**Background**
A toy brand sells a large nut-and-bolt building set for children aged three and up. It needs a new figure for the set: a robot with two gears for eyes, an antenna and two arms, which a child builds, poses and pushes along on wheels. Retail chains buy the set and reopen its price every year, so it is a cheap product, and every new tool has to earn its place. The maker is a plastics moulder. Its moulds can have slides but no unscrewing cores, and factory labour covers packing and two short joining steps.

**Goals**
- Turning one eye turns the other, without end.
- Wheels and eyes still spin freely however hard the child tightens the bolts.
- Arms and body hold any pose, also with a spare 5 g piece hung from a hand.
- Built, the figure is at most 200 mm high and 180 mm wide, and weighs at most 200 g.
- At most 22 different shapes need tooling.

**Constraints**
- Volume: 100,000 sets a year, with one figure in each.
- The figure uses the set's grid: holes 13.8 mm in diameter at 25 mm pitch; a right-handed thread 13 mm outside, 11 mm at the root, 3 mm pitch; hexagons 17 mm across flats.
- The child has the set's wrench and cross-bladed screwdriver, and tightens to about 0.35 N m.
- In play the child leans on the top with 50 N while pushing, and knocks a hand sideways with 5 N.
- Toy safety: after drops from 930 mm, a 67 N pull on anything that can be gripped and a 133 N press, no sharp edge or point may appear.
- Indoor use, dry, no lubricant.

---

**What the child does to it**

Three loads size the figure. A centred 50 N lean puts 25 N on each of two wheels. A 5 N knock at a fingertip bends the whole arm. The wrench sets the clamp: with plastic friction of 0.3, the thread and the seat resist at about 2.5 and 2.3 mm of effective radius, so 0.35 N m / 4.8 mm gives about 70 N.

**Decisions**

1. **Eyes two grid steps apart.** At one step (25 mm) each gear has a pitch radius of 12.5 mm. A 16.1 mm bore leaves 4.4 mm for boss and tooth, which is too little. At 50 mm there is room for eleven stout teeth, 27.8 mm to the tips and 20.9 mm to the roots. Tips clear roots by 1.3 mm, and teeth 6.2 mm wide at a 14.3 mm pitch leave more than 1 mm of backlash for loose toy joints. The head is therefore three holes wide, 75.6 mm.

2. **Height from the grid.** Axle 23.8 mm up, hip 25 mm above it, 37.5 mm of column above the hip, a 51.2 mm head and a 41.1 mm antenna make 178.6 mm. One more hole in the column would make 203.6 mm, over the limit.

3. **Two wheels on one axle line.** A second pair would let the figure stand alone, but adds axles, nuts and a chassis. The child holds it while pushing anyway, so I accept that it falls over when released.

4. **ABS, and nylon where a piece must fold.** The worst play stress is about 34 MPa, in the shoulder strips. ABS yields near 45 MPa, and so does unfilled nylon (PA6) once it has taken up moisture from the air; polypropylene, near 30 MPa, would not hold. ABS also welds well and is coloured through. The pull and press ask more of legs, brackets, shoulder strips, forearms and hands, and there ABS could snap. These are of nylon, which costs more (see the check).

5. **A head of two identical welded halves.** It needs threads in its top and underside. A one-piece head would need unscrewing cores. Split through the thread axes, each half carries half of six threads, which draw straight out, and one tool makes both halves. A solid block would weigh 98 g (75.6 × 51.2 × 24 mm), half the allowance, so the walls are 2 mm.

6. **A column open at the back.** A closed one would need a second weld and would hide the neck bolt. Through the open back a finger and thumb start that bolt, and the screwdriver reaches it through the floor hole. The open sides could close under the hip bolt, so a sleeve 21.2 mm long stands between them. The feet of the eye brackets lie 0.4 mm from either side of the column and keep the head from twisting on its single bolt.

7. **Eyes on brackets, with snap pins.** Pins could snap straight into the head's front holes, but their barbs would lie inside the welded head, out of reach of finger and thumb. A bolt and nut could be tightened until the gear jams. So each gear runs on a shouldered pin with 0.4 mm of end play, snapped into an angle bracket bolted under the head. Two 3.2 mm ribs on the bracket rest on the head's face and keep it square. The same bracket in red is the antenna, with a snapped-in button.

8. **Arms held by friction.** Detents would hold only in steps. A bolt squeezing two plates on their raised rings gives 0.3 × 70 N × 7.6 mm = 0.16 N m at any angle. An arm of under 20 g with a 5 g piece, all taken at the full 69 mm reach, needs 0.017 N m. A quarter turn frees the joint. The hip has to hold about 0.11 kg at 65 mm, or 0.07 N m, and has at least the same 0.16 N m. If nylon grips with only 0.2, the seat resists less, the clamp rises to 0.35 N m / 4.0 mm, about 87 N, and a joint still holds 0.2 × 87 N × 7.6 mm = 0.13 N m.

9. **Plates 3.3 mm thick, legs 5 mm, all 23.6 mm wide.** Plates side by side on the grid clear each other by 1.4 mm. A 5 N knock at 69 mm gives 345 N mm at the elbow; beside a hole the section modulus is about 13.5 mm³, so 26 MPa. At the top of the head the lever is 95 mm, and 475 N mm / 14 mm³ = 34 MPa if all of it passes beside the shoulder strip's hole. The legs are thicker and have panels only 0.1 mm deep, because they carry the lean: centred, 25 N × 20.4 mm = 510 N mm, and 510 / 36.4 mm³ = 14 MPa if all of it passes beside a hole. Over one shoulder bolt, one leg takes 50 N × 60.7 / 71.4 = 43 N and up to 24 MPa; a leg 3.3 mm thick would reach 56 MPa there, which is over yield.

10. **A stub axle for each wheel.** One through axle would need a bearing journal at both ends, and a 14.8 mm journal cannot pass a 13.8 mm hole. Each stub is locked to its leg between two nuts. The outer nut stops on the journal's square shoulder, so a 12.9 mm hub on a 13.5 mm journal always keeps 0.6 mm of play.

11. **Room at the hip.** The tyres' inner faces stand 8.5 mm outside the legs. The hip bolt's head is cut to 6.3 mm, which leaves 2.2 mm; the usual 7.7 mm would leave 0.8 mm. At the other end nut and tip leave 2.0 mm. The column's lower edges are rounded to 14.2 mm about the hip and pass the corners of the axle nuts by 1.1 mm.

12. **Hollow TPE tyres.** They grip smooth floors and stretch 0.8 mm over the hub's rim, with a bead on each side of a ridge. The hollow saves about 5 cm³ in each.

There are no motors, wires or rolling bearings.

**Making: 46 pieces from 19 shapes, all injection moulded**

- Head half, flat plates, gears and hubs: two-plate moulds. All but the plates have draft and walls near 2 mm.
- Column: a core out of the back and four slides for the holes.
- Bolts: moulds split along the thread, with a slide for the head, and one for the tip of hip and axle bolts; shanks are cored.
- Nut: one turn of thread formed between two core pins that meet along its crest.
- Hip sleeve: a mould split along its axis, with two slides for the bore.
- Brackets and shoulder strips: moulded bent, with the panel edges sloped so that they draw.
- Snap pins and button: two slides for the barbs.
- Tyre: two slides free the tread, then it is blown off its core.

**Building it**

1. The factory welds the head, fits the tyres and packs the pieces.
2. Bolt the column to the head from inside.
3. Bolt on one eye bracket, add gear and pin; repeat, meshing the teeth.
4. Bolt on the antenna bracket and snap in its button.
5. Build each arm with its nuts inward, then bolt it to the head.
6. Hold the sleeve in the column, pass the hip bolt through legs and column, and fit its nut.
7. Put each axle through its wheel, run the outer nut to the shoulder, and screw the axle into a nut held inside the leg.

To free an eye pin, unbolt its bracket and pinch the barbs.

**Check against the brief**

- Height: met, 178.6 mm. Width: met, 159 mm as posed and about 165 mm at the widest pose.
- Mass: about 172 g by estimate, within 200 g; to be weighed.
- Shapes: met, 19.
- Linked eyes: met at nominal size. They should run from 49 to 52.5 mm apart; I estimate 52.3 mm with all play taken up, so the mesh at that spacing has to be worked out, and new and worn sets tested.
- Free spin after tightening: met by the fixed end play, except at the ends of two movements: an elbow swung fully forward puts its wrist bolt against an eye and stops both eyes, and a body tilted fully forward or back puts the eye brackets' bolts against the tyres. Both stay open: earlier stops for elbow and hip aren't in the model yet. Tyre clearance at the hip under a full lean has to be worked out from the leg's bend and the wheel's play, then tested.
- Holding poses: met, 0.16 N m, or 0.13 if nylon grips with only 0.2, against 0.017 at the elbow and 0.07 at the hip. Not so under the lean: past 15° of leg tilt, 50 N × 25 mm × sin 15° beats the 0.32 N m of the hip's two faces, so the hip needs a firmer lock.
- 50 N lean: met in strength only, as the hip can slip; 14 MPa when centred and up to 24 MPa over one shoulder bolt, both beside a leg's hole, against a yield near 45 MPa; the lean is still to be tested.
- 5 N knock: met, 34 MPa at most, against the same yield.
- Drop, pull and press: to be tested, and the weakest point. A 133 N press gives 37 MPa beside the legs' holes when centred, but 63 MPa over one shoulder bolt, where a leg yields. A 67 N pull across the antenna, or straight out on an eye, gives 67 × 27.7 mm / 41 mm³ = 45 MPa in the bracket's foot, right at yield, and more beside the foot's hole. The same pull sideways on a hand is far beyond what the arm bears. The tests must show that whatever bends or breaks leaves no sharp edge. A piece that leaves one must be thickened; a leg needs about 6 mm to stay under yield. Legs, brackets, shoulder strips, forearms and hands are of unfilled nylon so that they fold instead of snapping; samples must show that it does so even when dry, still bears the knock's 34 MPa and grips well enough to hold the poses.
- Set's grid: hole, thread and hexagon sizes are met as drawn, but the hands miss the 25 mm pitch, with holes 32 mm apart. They must be redrawn.
- No lubricant: wheels and eyes run ABS on ABS with 0.3 mm of play; their dry wear is to be tested.
- Cost: not costed; tools, material and moulding must be priced before release, at 100,000 sets or 4.6 million pieces a year.

The figure is not released until the nylon samples have passed and the open points above are closed.

design.py (build123d, millimetres) builds the pieces and their assembly, and ends with product, the parts list, where each made piece names the folder of its shop programs.

FILE: design.py
"""Gear-eyed robot of a preschool nut-and-bolt building set: moulded ABS and nylon, posed and pushed by hand."""
from functools import cache
from math import cos, radians, sin, tan

from build123d import *


# The set's grid
GRID = 25
HOLE_D = 13.8
WALL = 2
DRAFT = 0.6
LEAD_IN = 0.4  # chamfer of tips and mouths
NOTCH_R = 0.5  # inside corners

# The set's thread: right-handed, single start, 13 x 3
THREAD_D = 13
ROOT_D = 11
LEAD = 3
CREST_W = 0.7
FLANK = 0.4  # slope of each flank
RIDGE_SINK = 0.25  # the ridge's foot lies this far within its shank or bore
RUN_IN = 1.25  # from a bolt's tip to the start of its ridge
BORE_D = 13.5  # inside threads are one turn of ridge in a plain bore, which bears 500 N
BORE_CREST_D = 11.4
THREAD_PLAY = (LEAD - 2 * CREST_W - FLANK * (THREAD_D - BORE_CREST_D)) / 2  # along the axis, each way

# Bolts and nuts
HEX_AF = 17
HEX_CORNER_R = 1
HEX_EDGE_R = 0.6
BOLT_HEAD_H = 7.7
FLANGE_D = 22
FLANGE_H = 1.2
WASHER_FACE_H = 0.5  # under a head with no flange
SOCKET_D = 13
SOCKET_FLOOR = 2.6
CROSS_L, CROSS_W, CROSS_DEEP = 10, 2.2, 1.8  # cross slot for the set's screwdriver
CORE_D = 7.2
COLLAR_D = 13.2
COLLAR_L = 2.7
TIP_SLOT_W, TIP_SLOT_DEEP = 1.8, 0.8
TOP_BOLT_L = 11  # 1.5 turns in the head; the middle one's tip just reaches the head's upper hole
TEAL_BOLT_L = 15
TEAL_HEX_TURN = 30
NECK_BOLT_L = 12
NECK_COLLAR_L = 1.3
AXLE_L = 35.2
JOURNAL_D = 14.8  # its end is the shoulder on which the outer nut stops
JOURNAL_ROOT = 0.6  # chamfer between that shoulder and the thread
HIP_BOLT_L = 42.1  # its tip stands 0.5 out of the nut, and clears the tyre when the legs bend under a child's lean
HIP_HEAD_H = 6.3
HIP_SHANK_D, HIP_SHANK_L = 13.5, 33.9  # plain through both legs and the column
SLEEVE_D, SLEEVE_L = 19, 21.2
SLEEVE_POCKET_L, SLEEVE_POCKET_W, SLEEVE_POCKET_PITCH = 12.5, 2.1, 3.8
SLEEVE_POCKET_DEEP = 1.4
NUT_H = 6
NUT_RIDGE = 330  # degrees
NUT_MOUTH_D = 13.9
NUT_FACE_D, NUT_CHAMFER = 16.6, 30  # its corners are chamfered from this circle

# Strips and plates
STRIP_W = 23.6
STRIP_T = 3.3
LEG_T = 5  # a child's lean over one shoulder bolt would bend a thinner leg past yield
STRIP_EDGE_R = 1.2
RIM_W = 1.9
PANEL_DEEP = 0.55
STOUT_PANEL_DEEP = 0.25  # shoulders and brackets, which the child grips
LEG_PANEL_DEEP = 0.1  # the legs carry the child's push
PANEL_SLOPE = 50  # from the upright, so that it also draws on a bent strip
RING_D = 16.4
HOLE_CHAMFER = 0.3
SNAP_HOLE_CHAMFER = 0.1  # leaves a flat land for a pin's barbs
BEND_INSIDE_R = 1.2
BRACKET_OUTSIDE_R = 1.8
BRACKET_FOOT = 15  # from the foot's hole to the upright
BRACKET_RISE = 29.3  # from the foot's underside to the upright's hole
BRACKET_RIB_H = 3.2  # the rims inside the upright stand this high; they stiffen it, and square it on a block's face
BRACKET_RIB_L, BRACKET_RIB_RAMP = 18, 4  # from the foot
BRACKET_RIB_INSET, BRACKET_RIB_DRAFT = 0.3, 3
SHOULDER_OUTSIDE_R = 4
SHOULDER_BEND = 40
SHOULDER_MIDDLE = 23.5
SHOULDER_TOP = 13.4  # from the bend to the hole on the head
SHOULDER_DROP = 12  # from the bend to the elbow
FOREARM_NOSE = 4.3  # the corner at the elbow stands this much further out
HAND_SPAN = 32  # from ring to ring
HAND_WAIST_R = 7

# Blocks
BLOCK_OVER = 0.6
BLOCK_DEPTH = 24
BLOCK_EDGE_R = 2
ROOM_R = 0.8
STEP_D, STEP_DEEP = 15.4, 0.6
HEAD_W = 3 * GRID + BLOCK_OVER
HEAD_H = 2 * (GRID + BLOCK_OVER)
PAD_W, PAD_T = 16.5, 4.5  # round each threaded hole
HEAD_THREAD_DEEP = 2.3  # from the face to the middle of the ridge
HEAD_RIDGE = 140  # degrees in each half
RIB_T, RIB_H = 1.1, 6
POST_D, POST_PROUD, POST_PLAY, POST_BOSS_D = 2.8, 3, 0.25, 5.4
DIRECTOR_W, DIRECTOR_H = 0.7, 0.5  # the energy director of the ultrasonic weld, 70 degrees at its tip
TRAP_W, TRAP_DEEP = 1.2, 0.15  # the channel in which it stands, and which its melt fills
DIRECTOR_SHORT = 0.7  # it ends this far from each hole, so that no melt runs into a thread
COLUMN_W = GRID + BLOCK_OVER
COLUMN_BELOW = COLUMN_W / 2  # from the hip down
COLUMN_FLOOR = 10.1  # from the hip down to the inside of its floor
COLUMN_ABOVE = 1.5 * GRID
COLUMN_BACK = 11.4
COLUMN_EDGE_R = 1.6
COLUMN_RIM_R = 0.9
COLUMN_SWEEP_R = 14.2  # its lower edges are rounded about the hip, and pass the corners of the axle nuts by 1.1
COLUMN_BLEND_R = 4
COLUMN_FLOOR_BACK = 9.2  # where the floor ends

TEETH = 11
GEAR_TIP_R = 27.8
GEAR_ROOT_R = 20.9
TOOTH_W = 6.2  # on the pitch circle
TOOTH_FLANK = 11
TOOTH_TIP_R = 2.2
TOOTH_ROOT_R = 3
GEAR_T = 7
GEAR_EDGE_R = 1.2
GEAR_WALL = 1.8
GEAR_BOSS_D, GEAR_BOSS_PROUD = 21.2, 0.5  # it runs on the bracket's raised rim
GEAR_BORE_D = 16.1
GEAR_RECESS_D, GEAR_RECESS_DEEP = 19.4, 2.2
GEAR_END_PLAY = 0.4

# Snap pins of the eyes and the antenna
PIN_HEAD_D, PIN_HEAD_H, PIN_DOME = 18.4, 2, 0.2
BUTTON_D, BUTTON_H, BUTTON_DOME = 23.2, 2, 1.4
PIN_EDGE_R = 0.9
PIN_JOURNAL_D = 15.8
PIN_JOURNAL_L = GEAR_T - GEAR_RECESS_DEEP + GEAR_END_PLAY
PIN_NECK_D, PIN_BORE_D = 13.5, 11.2
BARB_D, BARB_L, BARB_LAND = 14.9, 2.6, 0.5  # the barbs' backs are square: a pin goes in with 10 N, and comes out when they are pinched
BARB_PLAY = 0.25  # between a barb and the bracket, so that it springs out behind a thick one too
FINGER_W, FINGER_GAP = 5.4, 1.3

# Wheels
TYRE_D, TYRE_W = 47.6, 18.8
TYRE_CROWN = 0.8
TYRE_SHOULDER_R = 1.6
TYRE_WALL = 2.6
TYRE_STRETCH = 0.8  # on the diameter
POCKETS = 30
POCKET_DEEP = 0.6
POCKET_NARROW, POCKET_WIDE, POCKET_R = 2.6, 3.3, 0.7
TREAD_RIB_W = 1.5
TRACK = 71.4
RIM_D, RIM_WIDTH = 36, 18
RIM_WALL, HUB_WEB = 1.5, 1.8
LAND_D = 38.4  # the ridge between the tyre's beads
HUB_DRAFT = 1.5
HUB_BOSS_D = 17.2
HUB_BOSS_DRAFT = 3
HUB_BORE_D = JOURNAL_D + 0.3
THRUST_D, THRUST_H = 19.4, 0.3  # the ring that runs against the axle's flange
HUB_RIBS = 6
WHEEL_END_PLAY = 0.6
AXLE_GAP = 4.2  # between the two tips

# The figure
AXLE_Z = TYRE_D / 2
HIP_Z = AXLE_Z + GRID
NECK_Z = HIP_Z + COLUMN_ABOVE
HEAD_Z = NECK_Z + HEAD_H / 2
CROWN_Z = NECK_Z + HEAD_H
LEG_X = (COLUMN_W + LEG_T) / 2
AXLE_HEAD_X = AXLE_GAP / 2 + AXLE_L
AXLE_SHOULDER_X = LEG_X + LEG_T / 2 + NUT_H
JOURNAL_L = AXLE_HEAD_X - AXLE_SHOULDER_X  # longer than the hub by the wheel's end play
HUB_IN = AXLE_SHOULDER_X + WHEEL_END_PLAY / 2 - TRACK / 2  # the boss's ends, from the tyre's middle
HUB_OUT = AXLE_HEAD_X - WHEEL_END_PLAY / 2 - TRACK / 2
SHOULDER_POSE = 2  # back from straight out
ELBOW_POSE = 47  # the wrist, forward of straight down
WRIST_POSE = 15  # the middle of the hand, forward of the forearm
RED_EYE_POSE, GREEN_EYE_POSE = 25, 9
ARM_BOLT_POSE = -8
HIP_BOLT_POSE = 30

SIDES = {"left": -1, "right": 1}
HANDS = {"left": "Red hand-1", "right": "Orange hand-1"}
LOW = (Align.CENTER, Align.CENTER, Align.MIN)


def lean(length, angle=DRAFT):
    return length * tan(radians(angle))


def polar(radius, angle):
    return radius * cos(radians(angle)), radius * sin(radians(angle))


def section(*corners, rounds=(), plane=Plane.XZ):
    """A closed outline; rounds gives (corner number, radius)."""
    with BuildSketch(plane) as outline:
        Polygon(*corners, align=None)
        for number, radius in rounds:
            fillet(outline.vertices().sort_by_distance(Vector(corners[number]))[0], radius)
    return outline.sketch


# ---------------------------------------------------------------- threads

@cache
def ridge(foot_d, crest_d, angle):
    """A length of thread ridge that starts on +X at z = 0."""
    crest = crest_d / 2
    foot = foot_d / 2 + (RIDGE_SINK if foot_d > crest_d else -RIDGE_SINK)
    half = CREST_W / 2 + FLANK * abs(foot - crest)
    with BuildPart() as coil:
        with BuildLine() as path:
            Helix(LEAD, LEAD * angle / 360, foot)
        sweep(section((foot, -half), (crest, -CREST_W / 2), (crest, CREST_W / 2), (foot, half)), path.wire(), is_frenet=True)
    return coil.part


def along_thread(angle):
    return Pos(0, 0, LEAD * angle / 360) * Rot(0, 0, angle)


def shank_turns(length, collar):
    """The turns of a shank that points down from z = 0; the last runs into the collar."""
    count = int((length - RUN_IN - collar + LEAD / 2) / LEAD)
    return [Pos(0, 0, RUN_IN - length + k * LEAD) * Rot(0, 0, 90) * ridge(ROOT_D, THREAD_D, 360) for k in range(count)]


def nut_seat(length, depth, pushed):
    """Where an inside thread lies on a shank, depth under its top, when it is pushed toward the head (1) or the tip (-1) until the flanks bear."""
    return Pos(0, 0, -depth) * Rot(0, 0, 90 + 360 / LEAD * (length - depth - RUN_IN - LEAD / 2 - pushed * THREAD_PLAY))


def off_thread(length, depth):
    """The degrees that take a tight shank out of an inside thread, depth under its top."""
    return round(360 / LEAD * (length - depth - RUN_IN - LEAD / 2 + THREAD_PLAY) + NUT_RIDGE / 2)


def hexagon(z, turn=0):
    with BuildSketch(Plane.XY.offset(z)) as outline:
        RegularPolygon(HEX_AF / 2, 6, major_radius=False, rotation=turn)
        fillet(outline.vertices(), HEX_CORNER_R)
    return outline.sketch


def tip(z, inward):
    """Corners of a shank's chamfered, slightly pointed end, from the axis outward."""
    r, rise = ROOT_D / 2, lean(ROOT_D / 2)
    return (0, z), (r - LEAD_IN, z + inward * rise), (r, z + inward * LEAD_IN)


def core_hole(mouth, floor):
    narrow = CORE_D / 2 - lean(abs(mouth - floor))
    return section((0, mouth), (CORE_D / 2, mouth), (narrow, floor), (0, floor), rounds=[(2, 1)])


def bolt(length, collar=COLLAR_L, collar_d=COLLAR_D, head_h=BOLT_HEAD_H, flanged=True, hex_turn=0, open_tip=False):
    """Hexagon head on z = 0, with a round socket and a cross slot; the hollow shank points down. A collar too wide for a nut ends in a square shoulder."""
    seat_r, seat_h = (FLANGE_D / 2, FLANGE_H) if flanged else ((HEX_AF - 1) / 2, WASHER_FACE_H)
    root_r, collar_r = ROOT_D / 2, collar_d / 2
    if collar_d > NUT_MOUTH_D:
        run_out = [(root_r, -collar - JOURNAL_ROOT), (root_r + JOURNAL_ROOT, -collar)]
    else:
        run_out = [(root_r, root_r - collar_r - collar)]
    shank = [*tip(-length, 1), *run_out, (collar_r, -collar), (collar_r, 0)]
    seat = [(seat_r, lean(seat_r - collar_r)), (seat_r, seat_h), (0, seat_h)]
    with BuildPart() as part:
        extrude(hexagon(seat_h, hex_turn), head_h - seat_h, taper=DRAFT)
        fillet(part.edges().group_by(Axis.Z)[-1], HEX_EDGE_R)
        revolve(section(*shank, *seat, rounds=[(len(shank), 0.4), (len(shank) + 1, 0.5)][:1 + flanged]), Axis.Z)
        socket_r = SOCKET_D / 2
        revolve(section((0, head_h), (socket_r + 0.3, head_h), (socket_r, head_h - 0.3), (socket_r - lean(head_h), SOCKET_FLOOR), (0, SOCKET_FLOOR), rounds=[(3, 0.8)]), Axis.Z, mode=Mode.SUBTRACT)
        with BuildSketch(Plane.XY.offset(SOCKET_FLOOR)):
            for turn in (0, 90):
                RectangleRounded(CROSS_L, CROSS_W, 0.5, rotation=turn + hex_turn)
        extrude(amount=-CROSS_DEEP, mode=Mode.SUBTRACT)
        if open_tip:
            revolve(core_hole(SOCKET_FLOOR, (WALL - length) / 2), Axis.Z, mode=Mode.SUBTRACT)
            revolve(core_hole(-length, -(WALL + length) / 2), Axis.Z, mode=Mode.SUBTRACT)
        else:
            revolve(core_hole(SOCKET_FLOOR, WALL - length), Axis.Z, mode=Mode.SUBTRACT)
        for turn in shank_turns(length, collar):
            add(turn)
        if open_tip:
            with Locations((0, 0, -length)):
                Box(TIP_SLOT_W, HOLE_D, 2 * TIP_SLOT_DEEP, mode=Mode.SUBTRACT)
    return part.part


def make_top_bolt():
    return bolt(TOP_BOLT_L)


def make_teal_bolt():
    return bolt(TEAL_BOLT_L, hex_turn=TEAL_HEX_TURN)


def make_neck_bolt():
    return bolt(NECK_BOLT_L, NECK_COLLAR_L, flanged=False)  # no flange, so that it fits inside the column


def make_axle_bolt():
    return bolt(AXLE_L, JOURNAL_L, JOURNAL_D, open_tip=True)


def make_hip_bolt():
    return bolt(HIP_BOLT_L, HIP_SHANK_L, HIP_SHANK_D, HIP_HEAD_H, flanged=False, open_tip=True)


def make_hip_sleeve():
    """A spacer on the hip bolt, which takes its squeeze between the column's sides; four lens-shaped pockets in front and behind."""
    r, h, bore = SLEEVE_D / 2, SLEEVE_L / 2, HOLE_D / 2
    mouth = bore + lean(h)
    half = [(mouth, h - LEAD_IN), (mouth + LEAD_IN, h), (r - LEAD_IN, h), (r, h - LEAD_IN)]
    with BuildPart() as pockets:
        with BuildSketch(Plane.XZ):
            with GridLocations(SLEEVE_POCKET_PITCH, 0, 4, 1):
                Ellipse(SLEEVE_POCKET_L / 2, SLEEVE_POCKET_W / 2, rotation=90)
        extrude(amount=SLEEVE_D, both=True)
        Cylinder(r - SLEEVE_POCKET_DEEP, SLEEVE_L, mode=Mode.SUBTRACT)
    with BuildPart() as part:
        revolve(section((bore, 0), *half, *[(x, -z) for x, z in half[::-1]]), Axis.Z)
        add(pockets.part, mode=Mode.SUBTRACT)
    return part.part


def make_nut():
    """About its middle; it goes on either way up."""
    r, h, face = BORE_D / 2, NUT_H / 2, NUT_FACE_D / 2
    with BuildPart() as part:
        extrude(hexagon(0), h, both=True)
        fillet(part.edges().group_by(Axis.Z)[0] + part.edges().group_by(Axis.Z)[-1], HEX_EDGE_R)
        for way in (-1, 1):
            revolve(Rot(0, 0, 30) * section((face - 1, way * (h + lean(1, NUT_CHAMFER))), (face + 2, way * (h - lean(2, NUT_CHAMFER))), (face + 2, way * (h + 1))), Axis.Z, mode=Mode.SUBTRACT)
        revolve(Rot(0, 0, 180) * section((0, -h), (NUT_MOUTH_D / 2, -h), (r, LEAD_IN - h), (r, h - LEAD_IN), (NUT_MOUTH_D / 2, h), (0, h)), Axis.Z, mode=Mode.SUBTRACT)
        add(along_thread(-NUT_RIDGE / 2) * ridge(BORE_D, BORE_CREST_D, NUT_RIDGE))
    return part.part


# ---------------------------------------------------------------- strips and plates

def ring_section(plane, deep, thick):
    """The raised ring round a strip's hole, on which the clamp bears."""
    h, top, foot = thick / 2, RING_D / 2, RING_D / 2 + lean(deep, PANEL_SLOPE)
    upright = Plane(plane.origin, x_dir=plane.x_dir, z_dir=-plane.y_dir)
    return section((0, -h), (top, -h), (foot, deep - h), (foot, h - deep), (top, h), (0, h), plane=upright)


def hole_section(plane, c, thick):
    h, r = thick / 2, HOLE_D / 2
    upright = Plane(plane.origin, x_dir=plane.x_dir, z_dir=-plane.y_dir)
    return section((0, -h), (r + c, -h), (r, c - h), (r, h - c), (r + c, h), (0, h), plane=upright)


def strip(blank, panels, holes, deep, thick=STRIP_T):
    """Sinks the panels into a blank, each (face, inward), and sets in the ringed holes, each (plane, chamfer)."""
    with BuildPart() as part:
        add(blank)
        for face, inward in panels:
            extrude(face, deep, dir=inward, taper=PANEL_SLOPE, mode=Mode.SUBTRACT)
        for plane, mouth in holes:
            revolve(ring_section(plane, deep, thick), Axis(plane.origin, plane.z_dir))
            revolve(hole_section(plane, mouth, thick), Axis(plane.origin, plane.z_dir), mode=Mode.SUBTRACT)
    return part.part


def panel(plane, outline, side, thick=STRIP_T):
    """A flat outline laid on one face of a strip, looking inward."""
    face = outline.face()
    face = face if face.normal_at().Z * side < 0 else -face
    return plane.offset(side * thick / 2).location * face, plane.z_dir * -side


def flat_plate(outline, holes, deep=PANEL_DEEP, thick=STRIP_T):
    """outline(inset) draws the plate's edge, or with RIM_W the edge of its sunk panel."""
    with BuildPart() as blank:
        extrude(outline(0), thick / 2, both=True)
        fillet(blank.edges().group_by(Axis.Z)[0] + blank.edges().group_by(Axis.Z)[-1], STRIP_EDGE_R)
    return strip(blank.part, [panel(Plane.XY, outline(RIM_W), side, thick) for side in (1, -1)], [(Plane((x, y, 0)), HOLE_CHAMFER) for x, y in holes], deep, thick)


def three_holes(span):
    return (0, 0), polar(span, -30), polar(span, 30)


def make_leg_strip():
    def outline(inset):
        with BuildSketch() as edge:
            with Locations((GRID / 2, 0)):
                SlotCenterToCenter(GRID, STRIP_W - 2 * inset)
        return edge.sketch
    return flat_plate(outline, [(0, 0), (GRID, 0)], LEG_PANEL_DEEP, LEG_T)


def make_forearm():
    def outline(inset):
        with BuildSketch() as edge:
            Polygon((-FOREARM_NOSE, 0), *three_holes(GRID)[1:], align=None)
            offset(amount=STRIP_W / 2 - inset)
        return edge.sketch
    return flat_plate(outline, three_holes(GRID))


def make_hand():
    rings = three_holes(HAND_SPAN)
    middle = sum((Vector(ring) for ring in rings), Vector()) / 3
    reach = ((STRIP_W / 2 + HAND_WAIST_R) ** 2 - (HAND_SPAN / 2) ** 2) ** 0.5 + HAND_SPAN / 2 * tan(radians(30))
    waists = [middle + Vector(polar(reach, angle)) for angle in (120, 240, 0)]

    def outline(inset):
        with BuildSketch() as edge:
            Polygon(*[p for pair in zip(waists, rings) for p in pair], align=None)
            with Locations(*rings):
                Circle(STRIP_W / 2 - inset)
            with Locations(*waists):
                Circle(HAND_WAIST_R + inset, mode=Mode.SUBTRACT)
        return edge.sketch
    return flat_plate(outline, rings)


def leg_plane(bend_x, slope, length, way):
    """At the hole of a leg that hangs from a bend toward way: x to its tip, z out of the strip's back."""
    out, down = polar(1, slope)
    return Plane((bend_x + way * length * out, 0, -length * down), x_dir=(way * out, 0, -down), z_dir=(way * down, 0, out))


def bent_strip(middle, slope, lengths, outside_r, chamfers, solid_foot=False):
    """An arch about the XZ plane: a level middle (0 for none) and two round-ended legs. A solid foot, the first leg, has no panels."""
    h, half = STRIP_T / 2, STRIP_W / 2
    legs = [leg_plane(way * middle / 2, slope, length, way) for way, length in zip((-1, 1), lengths)]
    turn = slope if middle else 2 * slope
    mitre = lean(h, turn / 2)

    def skin(side):
        ends = [leg.origin + leg.z_dir * side * h for leg in legs]
        bends = [end - leg.x_dir * (length + side * mitre) for end, leg, length in zip(ends, legs, lengths)]
        return [(p.X, p.Z) for p in (ends[0], *bends[:2 if middle else 1], ends[1])]

    outer, inner = skin(1), skin(-1)[::-1]
    rounds = [(k, outside_r) for k in range(1, len(outer) - 1)] + [(len(outer) + k, BEND_INSIDE_R) for k in range(1, len(inner) - 1)]
    with BuildPart() as blank:
        extrude(section(*outer, *inner, rounds=rounds), half, both=True)
        for leg in legs:
            with BuildSketch(leg):
                Circle(half)
                Rectangle(STRIP_W, STRIP_W, align=(Align.MAX, Align.CENTER), mode=Mode.SUBTRACT)
            extrude(amount=h, both=True)
        fillet([e for e in blank.edges() if abs(e.length - STRIP_T) > 0.001 and abs(e.length - STRIP_W) > 0.001], STRIP_EDGE_R)
    panels = []
    for side, radius in ((1, outside_r), (-1, BEND_INSIDE_R)):
        short = lean(radius, turn / 2) + 0.2 - side * mitre  # the panel stops this far before the bend
        for leg, length in list(zip(legs, lengths))[solid_foot:]:
            with BuildSketch() as edge:
                Rectangle(length - short, STRIP_W - 2 * RIM_W, align=(Align.MAX, Align.CENTER))
                Circle(half - RIM_W)
                fillet(edge.vertices().group_by(Axis.X)[0], 1)
            panels.append(panel(leg, edge.sketch, side))
        if middle:
            with BuildSketch() as edge:
                RectangleRounded(middle - 2 * short, STRIP_W - 2 * RIM_W, 1)
            panels.append(panel(Plane.XY, edge.sketch, side))
    return strip(blank.part, panels, zip(legs, chamfers), STOUT_PANEL_DEEP)


BRACKET_LEGS = (BRACKET_FOOT + STRIP_T / 2, BRACKET_RISE - STRIP_T / 2)
BRACKET_HOLES = [leg_plane(0, 45, length, way) for way, length in zip((-1, 1), BRACKET_LEGS)]
BRACKET_CHAMFERS = (HOLE_CHAMFER, SNAP_HOLE_CHAMFER)
SHOULDER_LEGS = (SHOULDER_TOP, SHOULDER_DROP)
SHOULDER_CHAMFERS = (HOLE_CHAMFER, HOLE_CHAMFER)
SHOULDER_HOLES = [leg_plane(way * SHOULDER_MIDDLE / 2, SHOULDER_BEND, length, way) for way, length in zip((-1, 1), SHOULDER_LEGS)]


def make_angle_bracket():
    """A solid foot and a panelled upright, whose inner rims rise as two ribs."""
    upright, sunk = BRACKET_HOLES[1], STRIP_EDGE_R - BRACKET_RIB_INSET  # the ribs start this far within the strip
    foot, root, crest = STRIP_T - BRACKET_RISE, sunk - STRIP_T / 2, -STRIP_T / 2 - BRACKET_RIB_H
    end, width = foot + BRACKET_RIB_L, RIM_W + BRACKET_RIB_INSET
    with BuildPart() as ribs:
        with BuildSketch(Plane.XY.offset(root)):
            with Locations((foot - sunk, 0)):
                with GridLocations(0, STRIP_W - 2 * BRACKET_RIB_INSET - width, 1, 2):
                    Rectangle(BRACKET_RISE, width, align=(Align.MIN, Align.CENTER))
        extrude(amount=crest - root, taper=BRACKET_RIB_DRAFT)
        extrude(section((foot - STRIP_T, root), (foot - STRIP_T, crest), (end, crest), (end + BRACKET_RIB_RAMP, root)), STRIP_W, both=True, mode=Mode.INTERSECT)
        fillet([e for e in ribs.edges() if e.center().Z < root - 0.01 and e.center().X > foot], NOTCH_R)
    with BuildPart() as part:
        add(bent_strip(0, 45, BRACKET_LEGS, BRACKET_OUTSIDE_R, BRACKET_CHAMFERS, solid_foot=True))
        add(upright.location * ribs.part)
    return part.part


def make_shoulder_strip():
    return bent_strip(SHOULDER_MIDDLE, SHOULDER_BEND, SHOULDER_LEGS, SHOULDER_OUTSIDE_R, SHOULDER_CHAMFERS)  # its middle has no hole


# ---------------------------------------------------------------- blocks

HEAD_COLUMNS = (-GRID, 0, GRID)
HEAD_ROWS = (-GRID / 2, GRID / 2)
HEAD_THREAD_Z = HEAD_H / 2 - HEAD_THREAD_DEEP
FRONT = Plane.XZ.offset(BLOCK_DEPTH / 2)


def weld_runs():
    """The straight runs of the energy director, each from (x, z) to (x, z). They lie in the upper half of the rim, and so meet the plain half of the other's."""
    side, top = (HEAD_W - WALL) / 2, (HEAD_H - WALL) / 2
    bore, hole, corner = BORE_D / 2 + DIRECTOR_SHORT, HOLE_D / 2 + DIRECTOR_SHORT, TRAP_W
    runs = [((bore, top), (GRID - bore, top)), ((GRID + bore, top), (side - corner / 2, top)),
            ((side, top - corner), (side, GRID / 2 + hole)), ((side, GRID / 2 - hole), (side, corner / 4))]
    return [[(way * x, z) for x, z in run] for run in runs for way in (-1, 1)]


def make_head_half():
    """The front half, y from -12 to 0. A second one, turned about X, is welded to it; each carries half of six threads."""
    deep, floor = BLOCK_DEPTH / 2, Plane.XZ.offset(BLOCK_DEPTH / 2 - WALL)
    with BuildPart() as part:
        with BuildSketch(Plane.XZ):
            RectangleRounded(HEAD_W, HEAD_H, BLOCK_EDGE_R)
        extrude(amount=deep, taper=DRAFT)
        fillet(part.edges().group_by(Axis.Y)[0], BLOCK_EDGE_R - 0.3)
        with BuildSketch(Plane.XZ) as room:
            Rectangle(HEAD_W - 2 * WALL, HEAD_H - 2 * WALL)
            with Locations(*[(x, side * HEAD_H / 2) for x in HEAD_COLUMNS for side in (-1, 1)]):
                Rectangle(PAD_W, 2 * PAD_T, mode=Mode.SUBTRACT)
            fillet(room.vertices(), ROOM_R)
        hollow = extrude(amount=deep - WALL, taper=DRAFT, mode=Mode.PRIVATE)
        add(hollow.fillet(NOTCH_R, hollow.edges().group_by(Axis.Y)[0]), mode=Mode.SUBTRACT)
        with BuildSketch(floor):
            Rectangle(HEAD_W - WALL, RIB_T)
            with GridLocations(GRID, 0, 2, 1):
                Rectangle(RIB_T, HEAD_H - WALL)
        extrude(amount=-RIB_H, taper=DRAFT)
        posts = [(x, GRID / 2) for x in HEAD_ROWS]
        sockets = [(x, -GRID / 2) for x in HEAD_ROWS]
        for x, z in posts:
            with Locations(Plane((x, WALL - deep, z), z_dir=(0, 1, 0))):
                Cone(POST_D / 2 + lean(deep - WALL), POST_D / 2 - lean(POST_PROUD), deep - WALL + POST_PROUD, align=LOW)
        chamfer(part.edges().group_by(Axis.Y)[-1], LEAD_IN)
        for x, z in sockets:
            with Locations(Plane((x, 0, z), z_dir=(0, -1, 0))):
                Cone(POST_BOSS_D / 2, POST_BOSS_D / 2 + lean(deep - WALL), deep - WALL, align=LOW)
                Cone((POST_D + POST_PLAY) / 2, (POST_D + POST_PLAY) / 2 - lean(deep - WALL), deep - WALL, align=LOW, mode=Mode.SUBTRACT)
        with Locations(FRONT):
            with GridLocations(GRID, GRID, 3, 2):
                CounterBoreHole(HOLE_D / 2, STEP_D / 2, STEP_DEEP, WALL)
        with Locations(*[(side * HEAD_W / 2, 0, z) for side in (-1, 1) for z in HEAD_ROWS]):
            Cylinder(HOLE_D / 2, 3 * WALL, rotation=(0, 90, 0), mode=Mode.SUBTRACT)
        for x in HEAD_COLUMNS:
            for z in (-HEAD_THREAD_Z, HEAD_THREAD_Z):
                with Locations((x, 0, z)):
                    Cylinder(BORE_D / 2, 2 * PAD_T, mode=Mode.SUBTRACT)
                    add(along_thread(-90 - HEAD_RIDGE / 2) * ridge(BORE_D, BORE_CREST_D, HEAD_RIDGE))
        # The director is drawn as moulded. It melts down into its channel until the rims meet, so the threads keep their size
        channels, directors = [], []
        for (x0, z0), (x1, z1) in weld_runs():
            run = Vector(x1 - x0, 0, z1 - z0)
            across = Plane((x0, 0, z0), x_dir=Vector(0, 1, 0).cross(run), z_dir=run)
            channel = section((-TRAP_W / 2, 0), (-TRAP_W / 2, -TRAP_DEEP), (TRAP_W / 2, -TRAP_DEEP), (TRAP_W / 2, 0), plane=across)
            director = section((-DIRECTOR_W / 2, -TRAP_DEEP), (DIRECTOR_W / 2, -TRAP_DEEP), (0, DIRECTOR_H - TRAP_DEEP), plane=across)
            channels.append(extrude(channel, run.length, dir=run, mode=Mode.PRIVATE))
            directors.append(extrude(director, run.length, dir=run, mode=Mode.PRIVATE))
        add(channels, mode=Mode.SUBTRACT)
        add(directors)
    return part.part


COLUMN_REAR = Plane.XZ.offset(-COLUMN_BACK)


def column_room():
    """One cell, open at the back, with room for a finger and thumb on the neck bolt."""
    wall = WALL - lean(COLUMN_BACK)
    with BuildPart() as room:
        with BuildSketch(COLUMN_REAR):
            with Locations((0, -COLUMN_FLOOR)):
                RectangleRounded(COLUMN_W - 2 * wall, COLUMN_FLOOR + COLUMN_ABOVE - wall, ROOM_R, align=(Align.CENTER, Align.MIN))
        extrude(amount=BLOCK_DEPTH / 2 + COLUMN_BACK - WALL, taper=DRAFT)
        fillet(room.edges().group_by(Axis.Y)[0], NOTCH_R)
        with BuildSketch(Plane.YZ):
            Rectangle(BLOCK_DEPTH / 2, COLUMN_BELOW, align=Align.MAX)
            Circle(COLUMN_SWEEP_R - WALL, mode=Mode.SUBTRACT)
        extrude(amount=COLUMN_W, both=True, mode=Mode.SUBTRACT)
        with Locations((0, COLUMN_FLOOR_BACK, 0)):
            Box(COLUMN_W - 2 * (wall + ROOM_R), COLUMN_BACK - COLUMN_FLOOR_BACK, COLUMN_BELOW, align=(Align.CENTER, Align.MIN, Align.MAX))
    return room.part


def make_column():
    """About the hip's axis; a box with an open back, and two holes in its front and in each side, one in each end."""
    with BuildPart() as part:
        with BuildSketch(Plane.YZ) as side:
            Circle(COLUMN_SWEEP_R)
            Rectangle(2 * GRID, 2 * GRID, align=(Align.CENTER, Align.MIN))
            with Locations((-BLOCK_DEPTH / 2, -COLUMN_BELOW)):
                Rectangle(BLOCK_DEPTH / 2 + COLUMN_BACK, COLUMN_BELOW + COLUMN_ABOVE, align=Align.MIN, mode=Mode.INTERSECT)
            fillet([v for v in side.vertices() if v.Y < 0 and v.X < COLUMN_FLOOR_BACK], COLUMN_BLEND_R)
            fillet(side.vertices().group_by(Axis.Y)[-1].sort_by(Axis.X)[0], BLOCK_EDGE_R)
        extrude(amount=COLUMN_W / 2, both=True)
        sides = part.edges().group_by(Axis.X)[0] + part.edges().group_by(Axis.X)[-1]
        fillet([e for e in sides if e.center().Y < COLUMN_BACK - 0.01], COLUMN_EDGE_R)
        fillet(part.edges().group_by(Axis.Y)[-1], COLUMN_RIM_R)
        add(column_room(), mode=Mode.SUBTRACT)
        mouths = [Plane((0, -BLOCK_DEPTH / 2, z), z_dir=(0, -1, 0)) for z in (0, GRID)]
        mouths += [Plane((side * COLUMN_W / 2, 0, z), z_dir=(side, 0, 0)) for side in (-1, 1) for z in (0, GRID)]
        mouths += [Plane((0, 0, COLUMN_ABOVE)), Plane((0, 0, -COLUMN_BELOW), z_dir=(0, 0, -1))]
        for mouth in mouths:
            with Locations(mouth):
                CounterBoreHole(HOLE_D / 2, STEP_D / 2, STEP_DEEP, 2 * WALL)
    return part.part


# ---------------------------------------------------------------- eyes and antenna

def gear_outline(inset=0):
    """Eleven straight-flanked teeth with round tips and roots."""
    def half_width(x):
        return TOOTH_W / 2 - inset + lean(GRID - x, TOOTH_FLANK)
    inner, outer = GEAR_ROOT_R - inset - 2, GEAR_TIP_R + 1
    with BuildSketch() as edge:
        Circle(GEAR_ROOT_R - inset)
        with PolarLocations(0, TEETH):
            Polygon((inner, -half_width(inner)), (outer, -half_width(outer)), (outer, half_width(outer)), (inner, half_width(inner)), align=None)
        Circle(GEAR_TIP_R - inset, mode=Mode.INTERSECT)
        corners = [v for v in edge.vertices() if abs(v.Y) > 0.001]
        fillet([v for v in corners if Vector(v).length > GRID - inset], max(TOOTH_TIP_R - inset, 0.6))
        fillet([v for v in edge.vertices() if abs(Vector(v).length - GEAR_ROOT_R + inset) < 0.001], TOOTH_ROOT_R)
    return edge.sketch


def make_eye_gear():
    """Its boss stands on z = 0; the back is cored out."""
    floor, web = GEAR_T - GEAR_RECESS_DEEP, GEAR_T - WALL
    bore, recess = GEAR_BORE_D / 2, GEAR_RECESS_D / 2
    with BuildPart() as part:
        loft([Pos(0, 0, GEAR_BOSS_PROUD) * gear_outline(), Pos(0, 0, GEAR_T) * gear_outline(lean(GEAR_T))], ruled=True)
        fillet(part.edges().group_by(Axis.Z)[-1], GEAR_EDGE_R)
        hollow = loft([gear_outline(GEAR_WALL), Pos(0, 0, web) * gear_outline(GEAR_WALL + lean(web))], ruled=True, mode=Mode.PRIVATE)
        add(hollow.fillet(0.45, hollow.edges().group_by(Axis.Z)[-1]), mode=Mode.SUBTRACT)
        revolve(section((0, 0), (GEAR_BOSS_D / 2, 0), (GEAR_BOSS_D / 2 + 0.1, floor - GEAR_WALL), (recess + GEAR_WALL, web - 0.8), (recess + GEAR_WALL + 0.6, web), (0, web), rounds=[(2, 1)]), Axis.Z)
        revolve(section((0, 0), (bore + lean(floor), 0), (bore, floor - LEAD_IN), (bore + LEAD_IN, floor), (recess, floor), (recess, GEAR_T - LEAD_IN), (recess + LEAD_IN, GEAR_T), (0, GEAR_T), rounds=[(4, NOTCH_R)]), Axis.Z, mode=Mode.SUBTRACT)
    return part.part


def snap_pin(head_d, head_h, dome):
    """Its shoulder bears on z = 0. Two stiff shells carry the journal; two barbed fingers between them spring in along X."""
    top, end, catch = PIN_JOURNAL_L, -STRIP_T - BARB_L, -STRIP_T - BARB_PLAY
    journal, neck, bore, barb, r = PIN_JOURNAL_D / 2, PIN_NECK_D / 2, PIN_BORE_D / 2, BARB_D / 2, head_d / 2
    root, ceiling = top + 0.1, top + dome / 2 + NOTCH_R
    inside = [(bore, root), (bore + lean(top - end), end)]
    with BuildPart() as part:
        revolve(section(*inside, (neck - LEAD_IN, end), (neck - lean(-end), end + LEAD_IN), (neck, 0), (journal - lean(top), 0), (journal, root)), Axis.Z)
        with BuildSketch(Plane.XY.offset(root)):
            Rectangle(2 * PIN_JOURNAL_D, FINGER_W + 2 * FINGER_GAP)
        extrude(amount=end - root - 1, taper=-DRAFT, mode=Mode.SUBTRACT)
        with BuildPart():
            revolve(section(*inside, (neck - 0.1, end), (barb, catch - BARB_LAND), (barb, catch), (neck, catch), (neck, top - 2 * NOTCH_R), (neck + NOTCH_R, root), rounds=[(6, 2)]), Axis.Z)
            with BuildSketch(Plane.XY.offset(root)):
                Rectangle(2 * PIN_JOURNAL_D, FINGER_W)
            extrude(amount=end - root - 1, taper=DRAFT, mode=Mode.INTERSECT)
        with BuildSketch(Plane.XZ) as head:
            with BuildLine():
                Polyline((0, top + head_h + dome), (0, ceiling), (bore - 2, ceiling), (bore - 0.2, top), (neck - 0.3, top), (r, top + lean(r - neck, 1)), (r, top + head_h))
                RadiusArc((r, top + head_h), (0, top + head_h + dome), -(r * r + dome * dome) / (2 * dome))
            make_face()
            fillet(head.vertices().group_by(Axis.X)[-1], PIN_EDGE_R)
        revolve(axis=Axis.Z)
    return part.part


def make_gear_pin():
    return snap_pin(PIN_HEAD_D, PIN_HEAD_H, PIN_DOME)


def make_antenna_button():
    return snap_pin(BUTTON_D, BUTTON_H, BUTTON_DOME)


# ---------------------------------------------------------------- wheels

def make_hub():
    """About the tyre's middle plane, +Z outward."""
    half, land = RIM_WIDTH / 2, TYRE_W / 2 - TYRE_WALL - 0.05
    rim, inside, bore, boss = RIM_D / 2, RIM_D / 2 - RIM_WALL, HUB_BORE_D / 2, HUB_BOSS_D / 2
    ridge_end = LAND_D / 2 - lean(land, HUB_DRAFT)
    face = HUB_OUT - THRUST_H
    back = face - HUB_WEB
    with BuildPart() as part:
        revolve(section(
            (bore + lean(-HUB_IN), HUB_IN), (boss, HUB_IN), (boss + lean(back - HUB_IN, HUB_BOSS_DRAFT), back), (inside - lean(half), back), (inside, -half), (rim - lean(half - land, HUB_DRAFT), -half), (rim, -land),
            (ridge_end, -land), (LAND_D / 2, 0), (ridge_end, land), (rim, land), (rim - lean(half - land, HUB_DRAFT), half), (inside, half), (inside - lean(half), face),
            (THRUST_D / 2 + THRUST_H, face), (THRUST_D / 2, HUB_OUT), (bore + LEAD_IN, HUB_OUT), (bore, HUB_OUT - LEAD_IN), (bore, 0),
            rounds=[(1, 0.3), (2, 0.8), (3, 0.8), (4, 0.4), (5, 0.4), (7, 0.6), (9, 0.6), (11, 0.4), (12, 0.4), (13, 0.8)]), Axis.Z)
        for z, start, rise in ((back, boss - 0.5, -RIB_H), (face, FLANGE_D / 2 + 1.5, RIB_H)):
            with BuildSketch(Plane.XY.offset(z)):
                with PolarLocations(start, HUB_RIBS, 30):
                    Rectangle(inside + 0.5 - start, RIB_T, align=(Align.MIN, Align.CENTER))
            extrude(amount=rise, taper=DRAFT)
    return part.part


def tread_section(sunk, wider, inner_r):
    """From inner_r out to the crowned tread, or to sunk beneath it."""
    r, half = TYRE_D / 2 - sunk, TYRE_W / 2 + wider
    drop = TYRE_CROWN * (2 * half / TYRE_W) ** 2
    with BuildSketch(Plane.XZ) as outline:
        with BuildLine():
            ThreePointArc((r - drop, -half), (r, 0), (r - drop, half))
            Polyline((r - drop, half), (inner_r, half), (inner_r, -half), (r - drop, -half))
        make_face()
        if not wider:
            fillet(outline.vertices().group_by(Axis.X)[-1], TYRE_SHOULDER_R)
            fillet(outline.vertices().group_by(Axis.X)[0], 0.5)
    return outline.sketch


def make_tyre():
    """A hollow ring with two beads; two staggered rows of pockets run out over its shoulders."""
    bead, hollow, half = (RIM_D - TYRE_STRETCH) / 2, TYRE_D / 2 - TYRE_WALL - POCKET_DEEP / 2, TYRE_W / 2 - TYRE_WALL
    with BuildPart() as pocket:
        start, end = TREAD_RIB_W / 2, TYRE_W / 2 + 0.5
        extrude(section((-POCKET_NARROW / 2, start), (POCKET_NARROW / 2, start), (POCKET_WIDE / 2, end), (-POCKET_WIDE / 2, end), rounds=[(0, POCKET_R), (1, POCKET_R)], plane=Plane.YZ.offset(hollow)), 2 * TYRE_WALL, dir=(1, 0, 0))
        revolve(Rot(0, 0, 180) * tread_section(POCKET_DEEP, 1, bead), Axis.Z, mode=Mode.SUBTRACT)
    with BuildPart() as part:
        revolve(tread_section(0, 0, bead), Axis.Z)
        revolve(section((0, -half), (hollow - 0.4, -half), (hollow, 0), (hollow - 0.4, half), (0, half), rounds=[(1, 1.2), (3, 1.2)]), Axis.Z, mode=Mode.SUBTRACT)
        step = 360 / POCKETS
        add([Rot(0, 0, (k + 0.1 + row / 2) * step) * Rot(180 * row, 0, 0) * pocket.part for k in range(POCKETS) for row in (0, 1)], mode=Mode.SUBTRACT)
    return part.part


# ---------------------------------------------------------------- where the pieces stand

def frame(origin, x_dir, z_dir):
    return Plane(origin, x_dir=x_dir, z_dir=z_dir).location


def in_head(x, side, grip, length):
    """A bolt screwed tight into the head's top (1) or underside (-1), through a piece grip thick."""
    thread = Pos(x, 0, HEAD_Z + side * HEAD_THREAD_Z) * Rot(90 - 90 * side, 0, 0)
    return thread * nut_seat(length, grip + HEAD_THREAD_DEEP, -1).inverse()


def outward(side, x, z):
    return frame((side * x, 0, z), (0, 1, 0), (side, 0, 0))


def point(place, *local):
    return [round(v, 3) for v in (place * Pos(*local or (0, 0, 0))).position]


def direction(place, sign=1):
    return [round(sign * v, 5) for v in Plane(place).z_dir]

FOOT_HOLE, UPRIGHT_HOLE = (plane.location for plane in BRACKET_HOLES)
TOP_HOLE, ELBOW_HOLE = (plane.location for plane in SHOULDER_HOLES)
ANTENNA = frame((0, 0, CROWN_Z + STRIP_T / 2), (0, -1, 0), (0, 0, -1)) * FOOT_HOLE.inverse()
BUTTON = ANTENNA * UPRIGHT_HOLE * Rot(180, 0, 0) * Pos(0, 0, STRIP_T / 2)
EYE_BRACKET_Y = BRACKET_FOOT - BRACKET_RIB_H - BLOCK_DEPTH / 2  # its ribs lie on the head's face, and take up the play of its hole
EYE_BRACKET = {s: frame((s * GRID, EYE_BRACKET_Y, NECK_Z - STRIP_T / 2), (0, 1, 0), (0, 0, -1)) * FOOT_HOLE.inverse() for s in (-1, 1)}
EYE = {s: frame(point(EYE_BRACKET[s] * UPRIGHT_HOLE, 0, 0, STRIP_T / 2), (1, 0, 0), (0, -1, 0)) for s in (-1, 1)}
SHOULDER = {s: frame((s * GRID, 0, CROWN_Z + STRIP_T / 2), (-s, 0, 0), (0, 0, 1)) * Rot(0, 0, s * SHOULDER_POSE) * TOP_HOLE.inverse() for s in (-1, 1)}
FOREARM = {s: SHOULDER[s] * ELBOW_HOLE * Pos(0, 0, STRIP_T) * Rot(0, 0, -s * (ELBOW_POSE - 30)) for s in (-1, 1)}
HAND = {s: FOREARM[s] * Rot(0, 0, -s * 30) * Pos(GRID, 0, STRIP_T) * Rot(0, 0, -s * WRIST_POSE) for s in (-1, 1)}
ELBOW_BOLT = {s: FOREARM[s] * Pos(0, 0, STRIP_T / 2) * Rot(0, 0, ARM_BOLT_POSE + s * (ELBOW_POSE - 30)) for s in (-1, 1)}
WRIST_BOLT = {s: HAND[s] * Pos(0, 0, STRIP_T / 2) * Rot(0, 0, ARM_BOLT_POSE + s * (ELBOW_POSE + WRIST_POSE)) for s in (-1, 1)}
ARM_NUT_DEEP = 2 * STRIP_T + NUT_H / 2
ARM_NUT = nut_seat(TEAL_BOLT_L, ARM_NUT_DEEP, -1)
TOP_BOLT = {s: in_head(s * GRID, 1, STRIP_T, TOP_BOLT_L) for s in (-1, 0, 1)}
EYE_BOLT = {s: in_head(s * GRID, -1, STRIP_T, TEAL_BOLT_L) for s in (-1, 1)}
NECK_BOLT = in_head(0, -1, WALL + lean(COLLAR_D / 4), NECK_BOLT_L)
NUT_OFF = (LEG_T + NUT_H) / 2  # from the middle of a leg strip to the middle of its nut
HIP_BOLT = outward(-1, LEG_X + LEG_T / 2, HIP_Z) * Rot(0, 0, HIP_BOLT_POSE)
HIP_NUT_DEEP = COLUMN_W + 2 * LEG_T + NUT_H / 2
HIP_NUT = HIP_BOLT * nut_seat(HIP_BOLT_L, HIP_NUT_DEEP, -1)
SLEEVE = outward(1, 0, HIP_Z) * Rot(0, 0, 90)
INNER_NUT = {s: outward(s, LEG_X - NUT_OFF, AXLE_Z) for s in (-1, 1)}
AXLE = {s: INNER_NUT[s] * nut_seat(AXLE_L, AXLE_HEAD_X - LEG_X + NUT_OFF, -1).inverse() for s in (-1, 1)}
OUTER_NUT = {s: AXLE[s] * nut_seat(AXLE_L, JOURNAL_L + NUT_H / 2, -1) for s in (-1, 1)}  # tight on the axle's shoulder
WHEEL = {s: outward(s, TRACK / 2, AXLE_Z) for s in (-1, 1)}


if __name__ == "__main__":
    head_half, bracket, gear, pin, nut = make_head_half(), make_angle_bracket(), make_eye_gear(), make_gear_pin(), make_nut()
    top_bolt, teal_bolt, axle_bolt = make_top_bolt(), make_teal_bolt(), make_axle_bolt()
    shoulder, forearm, hand, leg, hub, tyre = make_shoulder_strip(), make_forearm(), make_hand(), make_leg_strip(), make_hub(), make_tyre()
    assembly = Compound(children=[
        Pos(0, 0, HEAD_Z) * head_half,  # Head half-1
        Pos(0, 0, HEAD_Z) * Rot(180, 0, 0) * head_half,  # Head half-2
        Pos(0, 0, HIP_Z) * make_column(),  # Column-1
        NECK_BOLT * make_neck_bolt(),  # Neck bolt-1
        *[EYE_BRACKET[s] * bracket for s in (-1, 1)],  # Eye bracket
        EYE[-1] * Pos(0, 0, GEAR_END_PLAY / 2) * Rot(0, 0, RED_EYE_POSE) * gear,  # Red eye gear-1
        EYE[1] * Pos(0, 0, GEAR_END_PLAY / 2) * Rot(0, 0, GREEN_EYE_POSE) * gear,  # Green eye gear-1
        EYE[-1] * pin,  # Red gear pin-1
        EYE[1] * pin,  # Green gear pin-1
        ANTENNA * bracket,  # Antenna bracket-1
        BUTTON * make_antenna_button(),  # Antenna button-1
        *[TOP_BOLT[s] * top_bolt for s in (-1, 1, 0)],  # Top bolt
        *[SHOULDER[s] * shoulder for s in (-1, 1)],  # Shoulder strip
        *[FOREARM[s] * forearm for s in (-1, 1)],  # Forearm
        HAND[-1] * hand,  # Red hand-1
        HAND[1] * hand,  # Orange hand-1
        *[place[s] * teal_bolt for place in (ELBOW_BOLT, WRIST_BOLT, EYE_BOLT) for s in (-1, 1)],  # Teal bolt
        *[place[s] * ARM_NUT * nut for place in (ELBOW_BOLT, WRIST_BOLT) for s in (-1, 1)],  # Nut
        *[place[s] * nut for place in (INNER_NUT, OUTER_NUT) for s in (-1, 1)],  # Nut
        HIP_NUT * nut,  # Nut-9
        HIP_BOLT * make_hip_bolt(),  # Hip bolt-1
        SLEEVE * make_hip_sleeve(),  # Hip sleeve-1
        *[frame((s * LEG_X, 0, HIP_Z), (0, 0, -1), (s, 0, 0)) * leg for s in (-1, 1)],  # Leg strip
        *[AXLE[s] * axle_bolt for s in (-1, 1)],  # Axle bolt
        *[WHEEL[s] * hub for s in (-1, 1)],  # Hub
        *[WHEEL[s] * tyre for s in (-1, 1)],  # Tyre
    ])

    # Each posed joint is squeezed by a bolt or nut, which is slackened a quarter turn to move it; it swings until these pieces meet.
    SLACK = 90
    STOPS = {
        "hip": [(-111.5, "Teal bolt-6", "Tyre-2"), (111.5, "Teal bolt-5", "Tyre-1")],
        "antenna": [(-19, "Antenna bracket-1", "Shoulder strip-2"), (19, "Antenna bracket-1", "Shoulder strip-1")],
        # A shoulder's stop is a ramp: forced further, the strip flexes and rides up on the head's edge
        "left shoulder": [(-7, "Shoulder strip-1", "Head half-2"), (11, "Shoulder strip-1", "Head half-1")],
        "right shoulder": [(-7, "Shoulder strip-2", "Head half-2"), (11, "Shoulder strip-2", "Head half-1")],
        # The left wrist bolt enters a tooth gap of the red eye; with a tooth in its way that elbow stops where the right one does
        "left elbow": [(-169, "Nut-3", "Shoulder strip-1"), (60, "Teal bolt-3", "Red eye gear-1")],
        "right elbow": [(-167.5, "Nut-4", "Shoulder strip-2"), (39, "Teal bolt-4", "Green eye gear-1")],
        "left wrist": [(-119.5, "Red hand-1", "Teal bolt-1"), (89.5, "Red hand-1", "Teal bolt-1")],
        "right wrist": [(-119.5, "Orange hand-1", "Teal bolt-2"), (89.5, "Orange hand-1", "Teal bolt-2")]}

    bodies = {
        # One bolt clamps both legs; when it is slack each can also swing alone
        "legs": ["Leg strip-1", "Leg strip-2"],
        "trunk": ["Column-1", "Head half-1", "Head half-2", "Eye bracket-1", "Eye bracket-2", "Red gear pin-1", "Green gear pin-1"],
        "red eye": ["Red eye gear-1"], "green eye": ["Green eye gear-1"], "antenna": ["Antenna bracket-1", "Antenna button-1"], "hip sleeve": ["Hip sleeve-1"]}
    joints, screws, clamps = [], [], []
    TOP_OFF, EYE_OFF = (off_thread(length, STRIP_T + HEAD_THREAD_DEEP) for length in (TOP_BOLT_L, TEAL_BOLT_L))
    NECK_OFF = off_thread(NECK_BOLT_L, WALL + HEAD_THREAD_DEEP)
    ARM_OFF = off_thread(TEAL_BOLT_L, ARM_NUT_DEEP)
    HIP_OFF = off_thread(HIP_BOLT_L, HIP_NUT_DEEP)
    AXLE_OFF = off_thread(AXLE_L, AXLE_HEAD_X - LEG_X + NUT_OFF)

    def hinge(name, on, moves, place, sign=1, **more):
        ends = {"range": [end[0] for end in STOPS[name]]} if name in STOPS else {}
        joints.append({"name": name, "type": "hinge", "on": on, "moves": moves, "at": point(place), "axis": direction(place, sign), **ends, **more})

    def screw(name, on, copy, place, off, sign=1, **more):
        bodies[name] = [copy]
        screws.append({"name": name, "type": "screw", "on": on, "moves": name, "at": point(place), "axis": direction(place, sign), "pitch": LEAD, "range": [0, off], "comes_out": True, **more})

    def clamped(name, on, copy, place, off, squeezed, **more):
        screw(name, on, copy, place, off, **more)
        clamps.append(name)
        return {"after": {name: SLACK}, "holds_by": [copy, squeezed]}

    # The hip's nut and bolt slacken freely, but a wheel must be unscrewed before either can leave the thread
    hinge("hip", "legs", "trunk", outward(1, 0, HIP_Z), lifted=True, **clamped("hip nut", "legs", "Nut-9", HIP_NUT * Rot(180, 0, 0), HIP_OFF, "Leg strip-2", after={"right axle": AXLE_OFF}))
    screw("hip bolt", "legs", "Hip bolt-1", HIP_BOLT, HIP_OFF, after={"left axle": AXLE_OFF})
    hinge("hip sleeve", "trunk", "hip sleeve", SLEEVE)
    hinge("red eye", "trunk", "red eye", EYE[-1] * Pos(0, 0, GEAR_T / 2))
    hinge("green eye", "trunk", "green eye", EYE[1] * Pos(0, 0, GEAR_T / 2))
    hinge("antenna", "trunk", "antenna", Pos(0, 0, CROWN_Z + STRIP_T / 2), **clamped("antenna bolt", "trunk", "Top bolt-3", TOP_BOLT[0], TOP_OFF, "Antenna bracket-1"))
    screw("neck bolt", "trunk", "Neck bolt-1", NECK_BOLT, NECK_OFF)
    for n, (side, s) in enumerate(SIDES.items(), 1):
        upper, fore, palm, wheel = (f"{side} {link}" for link in ("upper arm", "forearm", "hand", "wheel"))
        bodies |= {upper: [f"Shoulder strip-{n}"], fore: [f"Forearm-{n}"], palm: [HANDS[side]], wheel: [f"Hub-{n}", f"Tyre-{n}"]}
        hinge(f"{side} shoulder", "trunk", upper, SHOULDER[s] * TOP_HOLE, -s, **clamped(f"{side} shoulder bolt", "trunk", f"Top bolt-{n}", TOP_BOLT[s], TOP_OFF, f"Shoulder strip-{n}"))
        hinge(f"{side} elbow", upper, fore, FOREARM[s], -s, **clamped(f"{side} elbow bolt", upper, f"Teal bolt-{n}", ELBOW_BOLT[s], ARM_OFF, f"Forearm-{n}"))
        hinge(f"{side} wrist", fore, palm, HAND[s], -s, **clamped(f"{side} wrist bolt", fore, f"Teal bolt-{n + 2}", WRIST_BOLT[s], ARM_OFF, HANDS[side]))
        hinge(wheel, f"{side} axle", wheel, WHEEL[s], s)
        screw(f"{side} axle", "legs", f"Axle bolt-{n}", AXLE[s], AXLE_OFF)
        # The inner nut draws leg and outer nut against the axle's shoulder; both come off only as the axle is unscrewed, and here they just slacken
        screw(f"{side} inner axle nut", "legs", f"Nut-{n + 4}", INNER_NUT[s], SLACK, -1)
        screw(f"{side} outer axle nut", "legs", f"Nut-{n + 6}", OUTER_NUT[s], SLACK, after={f"{side} axle": SLACK})
        screw(f"{side} elbow nut", upper, f"Nut-{n}", ELBOW_BOLT[s] * ARM_NUT, ARM_OFF, -1)
        screw(f"{side} wrist nut", fore, f"Nut-{n + 2}", WRIST_BOLT[s] * ARM_NUT, ARM_OFF, -1)
        screw(f"{side} eye bracket bolt", "trunk", f"Teal bolt-{n + 4}", EYE_BOLT[s], EYE_OFF)

    def put(copy, way, travel):
        return {"put": [copy], "from": way, "travel": travel}

    def screwed(copy, place, travel, sign=1):
        return {**put(copy, direction(place, sign), travel), "lead": LEAD, "at": point(place)}

    UP, DOWN, AHEAD, BEHIND = [0, 0, 1], [0, 0, -1], [0, -1, 0], [0, 1, 0]
    order = [{"put": ["Head half-1"]}, put("Head half-2", BEHIND, 10), put("Column-1", DOWN, 10),
             {"put": ["Neck bolt-1"], "path": [[0, 0, -NECK_BOLT_L - 1], [0, BLOCK_DEPTH, 0]], "lead": LEAD, "at": point(NECK_BOLT)}]
    for n, (s, colour) in enumerate(((-1, "Red"), (1, "Green")), 1):
        order += [put(f"Eye bracket-{n}", AHEAD, 30), screwed(f"Teal bolt-{n + 4}", EYE_BOLT[s], TEAL_BOLT_L + 1),
                  put(f"{colour} eye gear-1", AHEAD, 12), put(f"{colour} gear pin-1", AHEAD, 16)]
    order += [put("Antenna bracket-1", UP, 10), screwed("Top bolt-3", TOP_BOLT[0], 45), put("Antenna button-1", AHEAD, 16)]
    for n, (side, s) in enumerate(SIDES.items(), 1):
        out = direction(FOREARM[s])
        order += [{"group": f"{side} arm", "steps": [
            {"put": [f"Shoulder strip-{n}"]}, put(f"Forearm-{n}", out, 10), put(f"Teal bolt-{n}", out, TEAL_BOLT_L + 1), screwed(f"Nut-{n}", ELBOW_BOLT[s], 10, -1),
            put(HANDS[side], out, 12), put(f"Teal bolt-{n + 2}", out, TEAL_BOLT_L + 1), screwed(f"Nut-{n + 2}", WRIST_BOLT[s], 10, -1)]},
            put(f"@{side} arm", [s, 0, 0], 30), screwed(f"Top bolt-{n}", TOP_BOLT[s], TOP_BOLT_L + 1)]
    order += [put("Hip sleeve-1", BEHIND, BLOCK_DEPTH), put("Leg strip-1", [-1, 0, 0], 12), put("Hip bolt-1", [-1, 0, 0], HIP_BOLT_L + 1),
              put("Leg strip-2", [1, 0, 0], 12), screwed("Nut-9", HIP_BOLT, 9, -1)]
    for n, (side, s) in enumerate(SIDES.items(), 1):
        order += [{"group": f"{side} axle", "steps": [
            {"put": [f"Hub-{n}"]}, put(f"Tyre-{n}", [s, 0, 0], TYRE_W + 1), put(f"Axle bolt-{n}", [s, 0, 0], AXLE_L + 10), screwed(f"Nut-{n + 6}", AXLE[s], 24, -1)]},
            put(f"Nut-{n + 4}", DOWN, 25), screwed(f"@{side} axle", AXLE[s], 18)]

    RED, GREEN, YELLOW, TEAL, ORANGE, BLACK = (f"{c} plastic" for c in ("#cf3c5c", "#a3cd38", "#dab244", "#45a5af", "#ef9a55", "#3a3736"))
    NYLON = ("angle_bracket", "shoulder_strip", "forearm", "hand", "leg_strip")  # unfilled, so that they fold instead of snapping
    product = {
        "name": "Gear building block robot toy",
        "yearly": 100000,
        "pieces": {name: {"folder": folder, "material": "TPE" if name == "Tyre" else "PA6" if folder in NYLON else "ABS", "finish": colour} for name, folder, colour in [
            ("Head half", "head_half", YELLOW), ("Column", "column", YELLOW), ("Neck bolt", "neck_bolt", TEAL),
            ("Eye bracket", "angle_bracket", YELLOW), ("Antenna bracket", "angle_bracket", RED), ("Antenna button", "antenna_button", GREEN),
            ("Red eye gear", "eye_gear", RED), ("Green eye gear", "eye_gear", GREEN), ("Red gear pin", "gear_pin", RED), ("Green gear pin", "gear_pin", GREEN),
            ("Top bolt", "top_bolt", GREEN), ("Shoulder strip", "shoulder_strip", RED), ("Forearm", "forearm", GREEN),
            ("Red hand", "hand", RED), ("Orange hand", "hand", ORANGE), ("Teal bolt", "teal_bolt", TEAL), ("Nut", "nut", TEAL),
            ("Hip bolt", "hip_bolt", TEAL), ("Hip sleeve", "hip_sleeve", GREEN), ("Leg strip", "leg_strip", GREEN), ("Axle bolt", "axle_bolt", YELLOW), ("Hub", "hub", YELLOW), ("Tyre", "tyre", BLACK)]},
        "bodies": bodies,
        "joints": joints + screws,
        "drives": [],  # no motor, cell or wire: the child's hand moves every axis
        "tools": [{"on": HANDS[side], "at": point(HAND[s], *polar(HAND_SPAN, -30 * s), 0), "payload_kg": 0.005} for side, s in SIDES.items()],
        "stops": [{"joint": name, "at": end, "between": pair} for name, ends in STOPS.items() for end, *pair in ends],
        "couples": [{"follows": "green eye", "drive": "red eye", "ratio": -1, "between": ["Green eye gear-1", "Red eye gear-1"]}],
        # The tyres have no barbs: each is stretched 0.8 onto its rim, with a bead on either side of the hub's ridge
        "joins": [["Head half-1", "Head half-2", "weld"], ["Red gear pin-1", "Eye bracket-1", "snap"], ["Green gear pin-1", "Eye bracket-2", "snap"],
                  ["Antenna button-1", "Antenna bracket-1", "snap"], ["Tyre-1", "Hub-1", "snap"], ["Tyre-2", "Hub-2", "snap"]],
        "rolls": {"along": [0, -1, 0], "wheels": [["left wheel", "Tyre-1"], ["right wheel", "Tyre-2"]]},
        "stands": False,  # both wheels are on one axle line: the child holds it upright
        "carries": [{"on": ["Top bolt-1", "Top bolt-2"], "newtons": 50}],
        "order": order,  # the factory welds the head and fits the tyres; the child does the rest, and holds the hip sleeve and each inner nut while its bolt goes in
        "show": [
            {"move": {"roll": 110, "red eye": 360}, "seconds": 1.6},
            {"move": {name: SLACK for name in clamps}, "seconds": 0.4},
            {"move": {"left elbow": 30, "right elbow": 30, "left wrist": 50, "right wrist": 50, "antenna": 15, "left shoulder": -5, "right shoulder": -5, "red eye": 180}, "seconds": 1.2},
            {"move": {"hip": 20, "left elbow": -95, "right elbow": -30, "left wrist": -20, "antenna": -15, "left shoulder": 6, "right shoulder": 6, "red eye": 0}, "seconds": 1.2},
            {"move": {name: 0 for name in STOPS}, "seconds": 1},
            {"move": {name: 0 for name in clamps}, "seconds": 0.4},
            {"move": {"roll": 0, "red eye": -360}, "seconds": 1.2}],
        "spec": {"grams": 172, "size": [160, None, 180], "use": "toy", "drop_mm": 930},
    }
